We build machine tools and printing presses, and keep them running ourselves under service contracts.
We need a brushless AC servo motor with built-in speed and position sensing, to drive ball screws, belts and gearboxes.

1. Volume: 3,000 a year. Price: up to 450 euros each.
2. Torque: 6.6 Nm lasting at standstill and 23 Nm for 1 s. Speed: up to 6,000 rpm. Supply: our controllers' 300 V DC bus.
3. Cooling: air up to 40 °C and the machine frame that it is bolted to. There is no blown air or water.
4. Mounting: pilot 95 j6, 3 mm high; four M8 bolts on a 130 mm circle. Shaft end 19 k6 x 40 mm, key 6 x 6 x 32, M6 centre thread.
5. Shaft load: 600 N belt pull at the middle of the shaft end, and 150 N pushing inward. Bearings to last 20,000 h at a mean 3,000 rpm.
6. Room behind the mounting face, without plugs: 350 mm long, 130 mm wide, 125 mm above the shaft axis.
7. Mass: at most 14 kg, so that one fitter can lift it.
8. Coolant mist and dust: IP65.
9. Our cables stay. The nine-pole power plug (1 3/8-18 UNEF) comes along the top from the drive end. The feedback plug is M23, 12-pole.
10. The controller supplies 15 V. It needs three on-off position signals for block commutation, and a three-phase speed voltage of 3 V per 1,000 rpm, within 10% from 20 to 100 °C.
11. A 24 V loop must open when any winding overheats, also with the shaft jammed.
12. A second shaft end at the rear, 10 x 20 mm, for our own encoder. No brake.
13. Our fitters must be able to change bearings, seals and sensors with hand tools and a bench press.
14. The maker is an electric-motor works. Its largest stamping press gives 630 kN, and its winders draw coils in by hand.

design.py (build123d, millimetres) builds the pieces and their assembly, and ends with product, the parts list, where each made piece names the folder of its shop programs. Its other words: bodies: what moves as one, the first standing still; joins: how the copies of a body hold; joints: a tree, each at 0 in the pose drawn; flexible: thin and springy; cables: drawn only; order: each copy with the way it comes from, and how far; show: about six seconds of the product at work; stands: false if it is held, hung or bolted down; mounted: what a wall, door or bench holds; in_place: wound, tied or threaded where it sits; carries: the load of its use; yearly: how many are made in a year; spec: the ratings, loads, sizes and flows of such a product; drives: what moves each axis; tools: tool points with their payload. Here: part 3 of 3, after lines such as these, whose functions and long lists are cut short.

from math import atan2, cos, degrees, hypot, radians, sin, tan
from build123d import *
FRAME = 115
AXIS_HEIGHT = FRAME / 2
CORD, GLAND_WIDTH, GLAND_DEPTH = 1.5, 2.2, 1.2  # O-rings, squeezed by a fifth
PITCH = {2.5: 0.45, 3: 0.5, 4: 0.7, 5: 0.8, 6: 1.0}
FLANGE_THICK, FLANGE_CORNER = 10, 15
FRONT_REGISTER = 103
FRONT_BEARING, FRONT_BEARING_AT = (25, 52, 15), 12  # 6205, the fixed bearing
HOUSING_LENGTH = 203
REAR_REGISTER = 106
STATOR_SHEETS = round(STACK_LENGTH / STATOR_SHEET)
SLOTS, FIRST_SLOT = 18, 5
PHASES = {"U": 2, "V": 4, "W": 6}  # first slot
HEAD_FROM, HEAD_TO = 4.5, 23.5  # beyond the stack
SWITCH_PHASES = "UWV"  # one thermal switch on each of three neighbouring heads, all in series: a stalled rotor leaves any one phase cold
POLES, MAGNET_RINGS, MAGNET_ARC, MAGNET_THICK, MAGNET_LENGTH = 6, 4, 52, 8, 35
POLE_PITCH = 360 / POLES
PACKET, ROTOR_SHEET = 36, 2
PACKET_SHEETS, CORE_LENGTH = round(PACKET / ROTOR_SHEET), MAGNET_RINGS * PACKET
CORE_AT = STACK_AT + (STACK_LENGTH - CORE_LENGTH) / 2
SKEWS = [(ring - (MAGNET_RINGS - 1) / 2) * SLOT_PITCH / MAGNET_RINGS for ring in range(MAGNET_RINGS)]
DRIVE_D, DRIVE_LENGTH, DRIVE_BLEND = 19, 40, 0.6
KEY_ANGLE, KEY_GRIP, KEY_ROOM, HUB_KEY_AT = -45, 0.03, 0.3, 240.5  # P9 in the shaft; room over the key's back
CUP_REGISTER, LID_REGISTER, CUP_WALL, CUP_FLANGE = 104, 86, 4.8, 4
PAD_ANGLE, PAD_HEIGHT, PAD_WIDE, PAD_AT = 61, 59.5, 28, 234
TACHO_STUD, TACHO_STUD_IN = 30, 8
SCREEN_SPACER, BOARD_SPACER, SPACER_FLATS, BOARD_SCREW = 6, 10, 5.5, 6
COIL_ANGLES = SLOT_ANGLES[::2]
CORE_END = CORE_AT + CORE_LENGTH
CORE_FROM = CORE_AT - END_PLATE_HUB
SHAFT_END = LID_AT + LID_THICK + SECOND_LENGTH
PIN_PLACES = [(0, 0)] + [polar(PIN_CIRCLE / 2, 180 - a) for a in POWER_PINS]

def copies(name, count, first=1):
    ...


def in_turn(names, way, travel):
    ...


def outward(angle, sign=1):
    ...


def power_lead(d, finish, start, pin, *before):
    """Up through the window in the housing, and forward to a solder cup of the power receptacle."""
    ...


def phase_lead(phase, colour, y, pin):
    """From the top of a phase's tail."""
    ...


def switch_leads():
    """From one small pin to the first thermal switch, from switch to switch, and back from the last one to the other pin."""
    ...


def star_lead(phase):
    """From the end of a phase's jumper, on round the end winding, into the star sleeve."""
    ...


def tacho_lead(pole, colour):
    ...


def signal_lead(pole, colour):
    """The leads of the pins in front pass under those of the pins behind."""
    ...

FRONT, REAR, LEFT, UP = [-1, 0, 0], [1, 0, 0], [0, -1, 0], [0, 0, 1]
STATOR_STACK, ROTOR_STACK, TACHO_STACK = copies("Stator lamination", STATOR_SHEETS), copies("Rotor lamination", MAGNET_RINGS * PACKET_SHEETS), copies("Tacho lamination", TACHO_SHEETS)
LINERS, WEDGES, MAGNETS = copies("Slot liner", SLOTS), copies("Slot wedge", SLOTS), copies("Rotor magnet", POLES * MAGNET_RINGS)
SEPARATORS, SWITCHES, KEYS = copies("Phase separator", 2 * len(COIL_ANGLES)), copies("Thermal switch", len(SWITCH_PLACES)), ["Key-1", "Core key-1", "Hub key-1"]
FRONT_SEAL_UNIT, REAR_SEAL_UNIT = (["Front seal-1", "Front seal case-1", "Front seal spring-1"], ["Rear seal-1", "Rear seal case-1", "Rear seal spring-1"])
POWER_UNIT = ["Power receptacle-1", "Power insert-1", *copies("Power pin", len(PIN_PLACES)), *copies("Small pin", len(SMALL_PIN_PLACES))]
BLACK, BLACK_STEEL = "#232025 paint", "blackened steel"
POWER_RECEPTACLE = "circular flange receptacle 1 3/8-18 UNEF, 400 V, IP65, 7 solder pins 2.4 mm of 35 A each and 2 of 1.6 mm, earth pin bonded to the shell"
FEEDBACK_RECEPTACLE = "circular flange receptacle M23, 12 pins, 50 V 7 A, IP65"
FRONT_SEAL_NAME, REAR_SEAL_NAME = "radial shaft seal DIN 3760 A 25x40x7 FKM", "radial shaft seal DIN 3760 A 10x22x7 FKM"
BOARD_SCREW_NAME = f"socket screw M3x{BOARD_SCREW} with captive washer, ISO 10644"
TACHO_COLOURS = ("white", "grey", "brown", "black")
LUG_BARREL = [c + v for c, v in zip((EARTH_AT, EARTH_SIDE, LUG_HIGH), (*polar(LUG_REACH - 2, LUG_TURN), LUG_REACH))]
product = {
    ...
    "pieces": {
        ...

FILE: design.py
        **{f"{end} seal {part}": {"bought": name, "material": "steel", "finish": "bright steel", "grams": grams * share}
           for end, name, share in (("Front", FRONT_SEAL_NAME, 1), ("Rear", REAR_SEAL_NAME, 0.5)) for part, grams in (("case", 4), ("spring", 0.8))},
        **{f"{place} O-ring": {"bought": f"ORING {register - 3}x{CORD}", "material": "rubber FKM"} for place, register in (("Front", FRONT_REGISTER), ("Rear", REAR_REGISTER), ("Cup", CUP_REGISTER), ("Lid", LID_REGISTER))},
        "Power receptacle": {"bought": POWER_RECEPTACLE, "material": "brass", "finish": "nickel", "grams": 70},
        "Power insert": {"bought": POWER_RECEPTACLE, "material": "PBT-GF30 V0", "finish": "#5a4e48 plastic", "grams": 6},
        "Power pin": {"bought": POWER_RECEPTACLE, "material": "brass", "finish": "silver", "grams": 1.3},
        "Small pin": {"bought": POWER_RECEPTACLE, "material": "brass", "finish": "silver", "grams": 0.5},
        "Power gasket": {"bought": "flat seal for a 1 3/8 flange receptacle", "material": "rubber FKM", "finish": "black rubber", "grams": 1.6},
        "Feedback receptacle": {"bought": FEEDBACK_RECEPTACLE, "material": "brass", "finish": "nickel", "grams": 26},
        "Feedback insert": {"bought": FEEDBACK_RECEPTACLE, "material": "PBT-GF30 V0", "finish": "grey plastic", "grams": 4},
        "Feedback gasket": {"bought": "flat seal for an M23 flange receptacle", "material": "rubber FKM", "finish": "black rubber", "grams": 0.6},
        "Signal socket": {"bought": "Amphenol Minitek shrouded header 98414, 2 x 5 poles, 2 mm, 2 A, 125 C", "material": "high-temperature thermoplastic V0", "finish": "black plastic", "grams": 0.6},
        "Signal plug": {"bought": "Amphenol Minitek crimp plug 90311, 2 x 5 poles, 2 mm, 2 A, 125 C", "material": "high-temperature thermoplastic V0", "finish": "black plastic", "grams": 0.6},
        "Tacho socket": {"bought": "Amphenol Minitek shrouded header 98414, 2 x 2 poles, 2 mm, 2 A, 125 C", "material": "high-temperature thermoplastic V0", "finish": "black plastic", "grams": 0.3},
        "Tacho plug": {"bought": "Amphenol Minitek crimp plug 90311, 2 x 2 poles, 2 mm, 2 A, 125 C", "material": "high-temperature thermoplastic V0", "finish": "black plastic", "grams": 0.3},
        "Earth lug": {"bought": "angled ring terminal M4, 2.5 mm2", "material": "copper", "finish": "tin", "grams": 1},
        "Earth washer": {"bought": "toothed lock washer DIN 6797 A 4.3", "material": "spring steel", "finish": "zinc steel", "grams": 0.1},  # without its teeth
        "Earth spring washer": {"bought": "spring washer DIN 127 B 4", "material": "spring steel", "finish": "zinc steel", "grams": 0.2},  # drawn pressed flat
        "Limiter": {"bought": "shim ring DIN 988 3x6x1.2", "material": "steel", "finish": "steel", "grams": 0.2},
        **{f"{name} spacer": {"bought": f"hexagon stand-off M3 x {long}, 5.5 across flats, tapped through", "material": "brass", "finish": "brass", "grams": grams,
                              "threads": [{"male": False, "d": 3, "pitch": PITCH[3], "from": [0, 0, 0], "to": [0, 0, long]}]} for name, long, grams in (("Screen", SCREEN_SPACER, 1), ("Board", BOARD_SPACER, 1.7))},
        "Tacho stud": {"bought": f"ROD M3x{TACHO_STUD}"},
        "Clamp nut": {"bought": "ISO4032 M12x1"},
        "Board washer": {"bought": BOARD_SCREW_NAME, "material": "steel", "finish": "zinc steel", "grams": 0.1},
        "Board screw": {"bought": BOARD_SCREW_NAME, "material": "steel", "finish": "zinc steel", "grams": 0.7, "threads": [{"male": True, "d": 3, "pitch": PITCH[3], "from": [0, 0, 0], "to": [0, 0, -BOARD_SCREW]}]},
        "Earth screw": {"bought": "ISO4762 M4x8"},
        "Retainer screw": {"bought": "ISO10642 M3x25", "finish": "zinc steel"},
        "Shield screw": {"bought": "ISO4762 M5x20", "finish": BLACK_STEEL},
        "Cup screw": {"bought": "ISO4762 M4x20", "finish": BLACK_STEEL},
        "Lid screw": {"bought": "ISO4762 M4x10", "finish": BLACK_STEEL},
        "Box screw": {"bought": "ISO4762 M3x10", "finish": BLACK_STEEL},
        "Receptacle screw": {"bought": "ISO4762 M3x8", "finish": BLACK_STEEL},
        "Feedback screw": {"bought": "ISO4762 M2.5x8", "finish": BLACK_STEEL},
    },
    "bodies": {
        "frame": ["Housing-1"],
        "rotor": ["Shaft-1", *KEYS, *ROTOR_STACK, *copies("Rotor end plate", 2), *MAGNETS, "Bandage-1", "Front bearing inner-1", "Rear bearing inner-1", "Bearing circlip-1",
                  "Tacho hub-1", "Tacho magnet-1", "Position hub-1", "Position magnet-1", "Clamp nut-1"],
    },
    # the clamp nut, the stand-offs and the screws are locked with thread compound, which is not listed
    # those that carry the earth go in dry: the earth screw, and the screws of the power box and its receptacle
    "joins": [
        # the stacks are bonded by their varnish
        *[[a, b, "glue"] for stack in (STATOR_STACK, TACHO_STACK) for a, b in zip(stack, stack[1:])],
        # the housing is shrunk on over a coat of heat-cured epoxy (good to 180 C), which also fills the dowel's play
        # the bond alone carries the peak torque at 0.01 MPa, and keeps the heat's way shut
        *[[sheet, "Housing-1", how] for sheet in STATOR_STACK for how in ("press", "glue")],
        ["Stator dowel-1", "Housing-1", "press"],
        *[[liner, STATOR_STACK[STATOR_SHEETS // 2], "glue"] for liner in LINERS],
        *[[f"Winding {phase}-1", strips[(slot + 3 * k) % SLOTS], "glue"] for phase, slot in PHASES.items() for k in range(POLES) for strips in (LINERS, WEDGES)],
        *[[name, f"Winding {'WUV'[k % 3]}-1", "glue"] for k, name in enumerate(SEPARATORS)],
        *[[cord, f"Winding {phase}-1", "tie"] for cord in copies("Lacing", 2) for phase in PHASES],
        *[[name, f"Winding {phase}-1", "glue"] for name, phase in zip(SWITCHES, SWITCH_PHASES)], ["Star sleeve-1", "Winding W-1", "glue"],
        *[[cap, other, "glue"] for cap, sheet in zip(copies("Tacho insulator", 2), (TACHO_STACK[0], TACHO_STACK[-1])) for other in (sheet, "Tacho winding-1")],
        *[[name, ROTOR_STACK[int((k // POLES + 0.5) * PACKET_SHEETS)], "glue"] for k, name in enumerate(MAGNETS)],
        # retaining compound fills the core's play on the shaft and in the keyway, so the rotor has no backlash
        *[[sheet, "Shaft-1", "glue"] for sheet in ROTOR_STACK],
        *[[plate, "Shaft-1", "press"] for plate in copies("Rotor end plate", 2)],
        *[["Bandage-1", plate, "glue"] for plate in copies("Rotor end plate", 2)],
        ["Front bearing inner-1", "Shaft-1", "press"], ["Rear bearing inner-1", "Shaft-1", "press"], *[[key, "Shaft-1", "press"] for key in KEYS],
        ["Bearing circlip-1", "Shaft-1", "snap"],
        ["Front seal-1", "Front shield-1", "press"], ["Rear seal-1", "Lid-1", "press"],
        # these four go right through the shield, so their heads are bedded in sealant
        *[[screw, "Front shield-1", "glue"] for screw in copies("Retainer screw", 4)],
        # the studs are set in locking compound, so that they stay when a stand-off is undone
        *[[name, "Rear shield-1", "glue"] for name in copies("Tacho stud", 3)],
        ["Tacho magnet-1", "Tacho hub-1", "glue"], ["Position magnet-1", "Position hub-1", "glue"],
        *[[f"{name} socket-1", "Sensor board-1", "solder"] for name in ("Signal", "Tacho")],
        # the plugs hold by their contacts and a friction catch, and pull out by hand
        *[[f"{name} plug-1", f"{name} socket-1", "press"] for name in ("Signal", "Tacho")],
        ["Window edging-1", "Housing-1", "glue"], ["Nameplate-1", "Housing-1", "glue"], *[[rivet, "Housing-1", "press"] for rivet in copies("Nameplate rivet", 2)],
        *[[sign, "Housing-1", "glue"] for sign in copies("Warning sign", 2)],
    ],
    "joints": [{"name": "shaft", "type": "hinge", "on": "frame", "moves": "rotor", "at": [FRONT_BEARING_AT + FRONT_BEARING[2] / 2, 0, AXIS_HEIGHT], "axis": REAR}],

    # with the magnets at 100 C the gap's mean flux, after skew, is 0.274 T: 12 slots x 22 turns x 0.274 T x 0.14 m x 0.035 m = 0.354 N m/A
    # so 6.6 N m takes 18.6 A, and 23 N m takes 69 A, as the teeth begin to saturate; that peak is for 1 s at most, and puts 250 kA/m against the magnets
    # cold magnets give 0.42 N m/A, so 263 V at 6000 rpm
    # a phase has 0.29 ohm at 130 C: 2 x 0.29 x 18.6 x 18.6 = 200 W; body and mounting flange shed 3.3 W/K, so in 40 C air the housing is at 100 C and the winding at 125
    # as with every servo motor the rating is that at standstill; iron and seals leave about 4.5 N m lasting at 6000 rpm
    "drives": [{"joint": "shaft", "by": ["Winding U-1", "Rotor magnet-1"], "rated": 6.6, "peak": 23, "speed": 36000, "brake": False}],
    "tools": [{"on": "Shaft-1", "at": [-DRIVE_LENGTH / 2, 0, AXIS_HEIGHT], "payload_kg": 60}],
    # Rails, all from the controller in its own cabinet, which fuses them and whose stop circuit cuts them:
    #   three phases from a 300 V DC bus, 18.6 A lasting and 69 A peak: power receptacle, windings U, V, W, star sleeve
    #     each phase has two pins of 35 A and two ETFE leads of 2.5 mm2 side by side, 70 A in all
    #   protective earth: the seventh pin, which is bonded to the receptacle's shell, a 2.5 mm2 lead, the earth lug on its bare seat on the housing
    #     the power box is bonded by the receptacle's screws, and by the four limiters between its bare sole and its bare seat
    #   24 V, 10 mA monitoring input: the two small pins, the three thermal switches in series
    #   +15 V, 55 mA and 0 V: feedback receptacle, two signal leads, sensor board with its three Hall latches
    #   the tachometer is a generator, 3 V per 1000 rpm from phase to star: its three phases and star point go to the board on four leads,
    #   and on to the controller through the feedback receptacle, as do the three position signals
    # the power leads have slack enough to be soldered outside the box, and lie folded in it; they are drawn taut
    "cables": [
        phase_lead("U", "black", -2.5, 5), phase_lead("U", "black", 1.3, 6),
        phase_lead("V", "brown", -7, 4), phase_lead("V", "brown", -0.5, 0),
        phase_lead("W", "grey", -7, 3), phase_lead("W", "grey", 1.3, 2),
        power_lead(2.7, "green rubber", LUG_BARREL, PIN_PLACES[1]),
        *switch_leads(),
        *[star_lead(phase) for phase in PHASES],
        *[signal_lead(pole, colour) for pole, colour in enumerate(("white", "yellow", "green", "blue", "red", "blue", *TACHO_COLOURS))],
        *[tacho_lead(pole, colour) for pole, colour in enumerate(TACHO_COLOURS)],
    ],
    "order": [
        {"put": STATOR_STACK[:1]}, *in_turn(STATOR_STACK[1:], REAR, 1),
        # liners, and later wedges, are pushed through the slots from the rear, bending as they go
        {"put": LINERS, "in_place": "threaded"},
        # the coils are wound on a former and drawn in through the slots' mouths
        *[{"put": [f"Winding {phase}-1"], "in_place": "wound"} for phase in PHASES],
        {"put": WEDGES, "in_place": "threaded"},
        # the separators are slid in between the heads, which are then pressed to shape, laced and impregnated
        {"put": SEPARATORS[:len(COIL_ANGLES)], "from": FRONT, "travel": HEAD_TO}, {"put": SEPARATORS[len(COIL_ANGLES):], "from": REAR, "travel": HEAD_TO + 3},
        {"put": SWITCHES, "from": REAR, "travel": 18}, {"put": ["Star sleeve-1"], "from": REAR, "travel": 10},
        {"put": copies("Lacing", 2), "in_place": "tied"},
        # the housing, at 160 C, is lowered over the stator until its shoulder meets the stack
        {"put": ["Housing-1"], "from": FRONT, "travel": HOUSING_LENGTH - 10},
        {"put": ["Stator dowel-1"], "from": LEFT, "travel": 10}, {"put": ["Window edging-1"], "from": UP, "travel": 10},
        {"group": "drive end", "steps": [
            {"put": ["Front shield-1"]},
            {"put": ["Front O-ring-1"], "from": REAR, "travel": 18},
            {"put": ["Front bearing inner-1", "Front bearing outer-1"], "from": REAR, "travel": 20},
            {"put": ["Bearing retainer-1"], "from": REAR, "travel": 10},
            {"put": copies("Retainer screw", 4), "from": FRONT, "travel": 35},
            {"group": "rotor", "steps": [
                {"put": ["Shaft-1"]},
                {"put": ["Rotor end plate-1"], "from": REAR, "travel": SHAFT_END - CORE_FROM + 1},
                {"put": ["Core key-1"], "from": outward(KEY_ANGLE), "travel": 10},
                *[{"put": [sheet], "from": REAR, "travel": SHAFT_END - CORE_AT - k * ROTOR_SHEET + 1} for k, sheet in enumerate(ROTOR_STACK)],
                {"put": ["Rotor end plate-2"], "from": REAR, "travel": SHAFT_END - CORE_END + 5},
                # the magnets are glued on blank, and magnetised once the bandage has cured, with a north pole 30 degrees on from the keys
                *[{"put": [name], "from": outward(KEY_ANGLE + SKEWS[k // POLES] + (k + 0.5) * POLE_PITCH), "travel": 15} for k, name in enumerate(MAGNETS)],
                {"put": ["Bandage-1"], "in_place": "wound"},
                {"put": ["Rear bearing inner-1", "Rear bearing outer-1"], "from": REAR, "travel": 115}]},
            {"put": ["@rotor"], "from": REAR, "travel": 75},
            # circlip and seal go on over a thin sleeve, which covers the keyway and the seal's track
            {"put": ["Bearing circlip-1"], "from": FRONT, "travel": 55},
            {"put": FRONT_SEAL_UNIT, "from": FRONT, "travel": 55}]},
        {"put": ["@drive end"], "from": FRONT, "travel": SHAFT_END - FLANGE_THICK + 1},
        {"put": copies("Shield screw", 4), "from": FRONT, "travel": 30},
        {"group": "rear end", "steps": [
            {"put": ["Rear shield-1"]},
            {"put": ["Wave spring-1"], "from": FRONT, "travel": 20},
            {"put": ["Rear O-ring-1"], "from": FRONT, "travel": 15}, {"put": ["Cup O-ring-1"], "from": REAR, "travel": 15}]},
        {"put": ["@rear end"], "from": REAR, "travel": 115},
        {"put": copies("Shield screw", 4, 5), "from": REAR, "travel": 60},
        {"put": ["Hub key-1"], "from": outward(KEY_ANGLE), "travel": 6},
        # three studs guide every layer of the feedback unit, and each set of stand-offs clamps the layer under it
        {"put": copies("Tacho stud", 3), "from": REAR, "travel": 35},
        {"group": "tacho stator", "steps": [
            {"put": TACHO_STACK[:1]}, *in_turn(TACHO_STACK[1:], REAR, 1),
            {"put": ["Tacho insulator-1"], "from": FRONT, "travel": 8}, {"put": ["Tacho insulator-2"], "from": REAR, "travel": 8},
            {"put": ["Tacho winding-1"], "in_place": "wound"}]},
        {"put": ["@tacho stator"], "from": REAR, "travel": 95},
        {"put": copies("Screen spacer", 3), "from": REAR, "travel": 20},
        # the tachometer's ring is magnetised fully, and weakened in a master stator until it gives its rated voltage at 60 C
        {"group": "tacho rotor", "steps": [{"put": ["Tacho hub-1"]}, {"put": ["Tacho magnet-1"], "from": REAR, "travel": 20}]},
        {"put": ["@tacho rotor"], "from": REAR, "travel": 102},
        {"put": ["Screen plate-1"], "from": REAR, "travel": 75},
        {"put": copies("Board spacer", 3), "from": REAR, "travel": 20},
        {"group": "position rotor", "steps": [{"put": ["Position hub-1"]}, {"put": ["Position magnet-1"], "from": REAR, "travel": 10}]},
        {"put": ["@position rotor"], "from": REAR, "travel": 75},
        {"put": ["Clamp nut-1"], "from": REAR, "travel": 70},
        {"group": "board", "steps": [{"put": ["Sensor board-1"]}, {"put": ["Signal socket-1", "Tacho socket-1"], "from": REAR, "travel": 10}]},
        {"put": ["@board"], "from": REAR, "travel": 65},
        *[{"put": [f"Board screw-{k}", f"Board washer-{k}"], "from": REAR, "travel": 15} for k in (1, 2, 3)],
        {"put": ["Feedback gasket-1"], "from": outward(PAD_ANGLE), "travel": 15},
        {"put": ["Feedback receptacle-1", "Feedback insert-1"], "from": outward(PAD_ANGLE), "travel": 20},
        {"put": copies("Feedback screw", 4), "from": outward(PAD_ANGLE), "travel": 25},
        {"put": ["Signal plug-1", "Tacho plug-1"], "from": REAR, "travel": 15},
        # direct current in two phases now sets the rotor; the board is trimmed until its Hall latch just changes, and its screws are tightened
        {"put": ["Feedback cup-1"], "from": REAR, "travel": 70},
        {"put": copies("Cup screw", 4), "from": REAR, "travel": 60},
        {"group": "lid", "steps": [{"put": ["Lid-1"]}, {"put": REAR_SEAL_UNIT, "from": REAR, "travel": 12}, {"put": ["Lid O-ring-1"], "from": FRONT, "travel": 12}]},
        {"put": ["@lid"], "from": REAR, "travel": 35},
        {"put": copies("Lid screw", 4), "from": REAR, "travel": 15},
        *in_turn(["Earth washer-1", "Earth lug-1", "Earth spring washer-1", "Earth screw-1", "Box gasket-1"], UP, 20),
        {"put": copies("Limiter", 4), "from": UP, "travel": 5}, {"put": ["Power box-1"], "from": UP, "travel": 20},
        {"put": ["Box screw-1", "Box screw-4"], "from": UP, "travel": 65},
        # the front pair goes into the niches from the side; a ball-end key, 10 degrees off upright, turns them
        {"put": ["Box screw-2"], "path": [[0, 0, 10.2], [0, 15, 0]]}, {"put": ["Box screw-3"], "path": [[0, 0, 10.2], [0, -15, 0]]},
        {"put": ["Power gasket-1"], "from": FRONT, "travel": 15}, {"put": POWER_UNIT, "from": FRONT, "travel": 20},
        {"put": copies("Receptacle screw", 4), "from": FRONT, "travel": 30},
        {"put": ["Nameplate-1"], "from": LEFT, "travel": 10}, {"put": copies("Nameplate rivet", 2), "from": LEFT, "travel": 10},
        {"put": ["Warning sign-1"], "from": LEFT, "travel": 10}, {"put": ["Warning sign-2"], "from": outward(0), "travel": 10},
        {"put": ["Key-1"], "from": outward(KEY_ANGLE), "travel": 10},
    ],
    "show": [{"move": {"shaft": 180}, "seconds": 1}, {"move": {"shaft": 90}, "seconds": 0.7}, {"move": {"shaft": -180}, "seconds": 1.3}, {"move": {"shaft": 1080}, "seconds": 3}],
    "carries": [{"on": ["Shaft-1"], "newtons": 600}, {"on": ["Shaft-1"], "newtons": 150, "way": REAR}],
    "stands": False,
    "mounted": ["Front shield-1"],
    "spec": {"grams": 11000, "size": [SHAFT_END + DRIVE_LENGTH, FRAME, None], "volts": 300, "ip": 65, "mates": [["Front shield-1", "PCD 130"]],
             "loads": [{"joint": "shaft", "newton_metres": 23}, {"on": "Shaft-1", "newtons": 600, "way": [0, 0, -1], "at": [-DRIVE_LENGTH / 2, 0, AXIS_HEIGHT]}]},
}
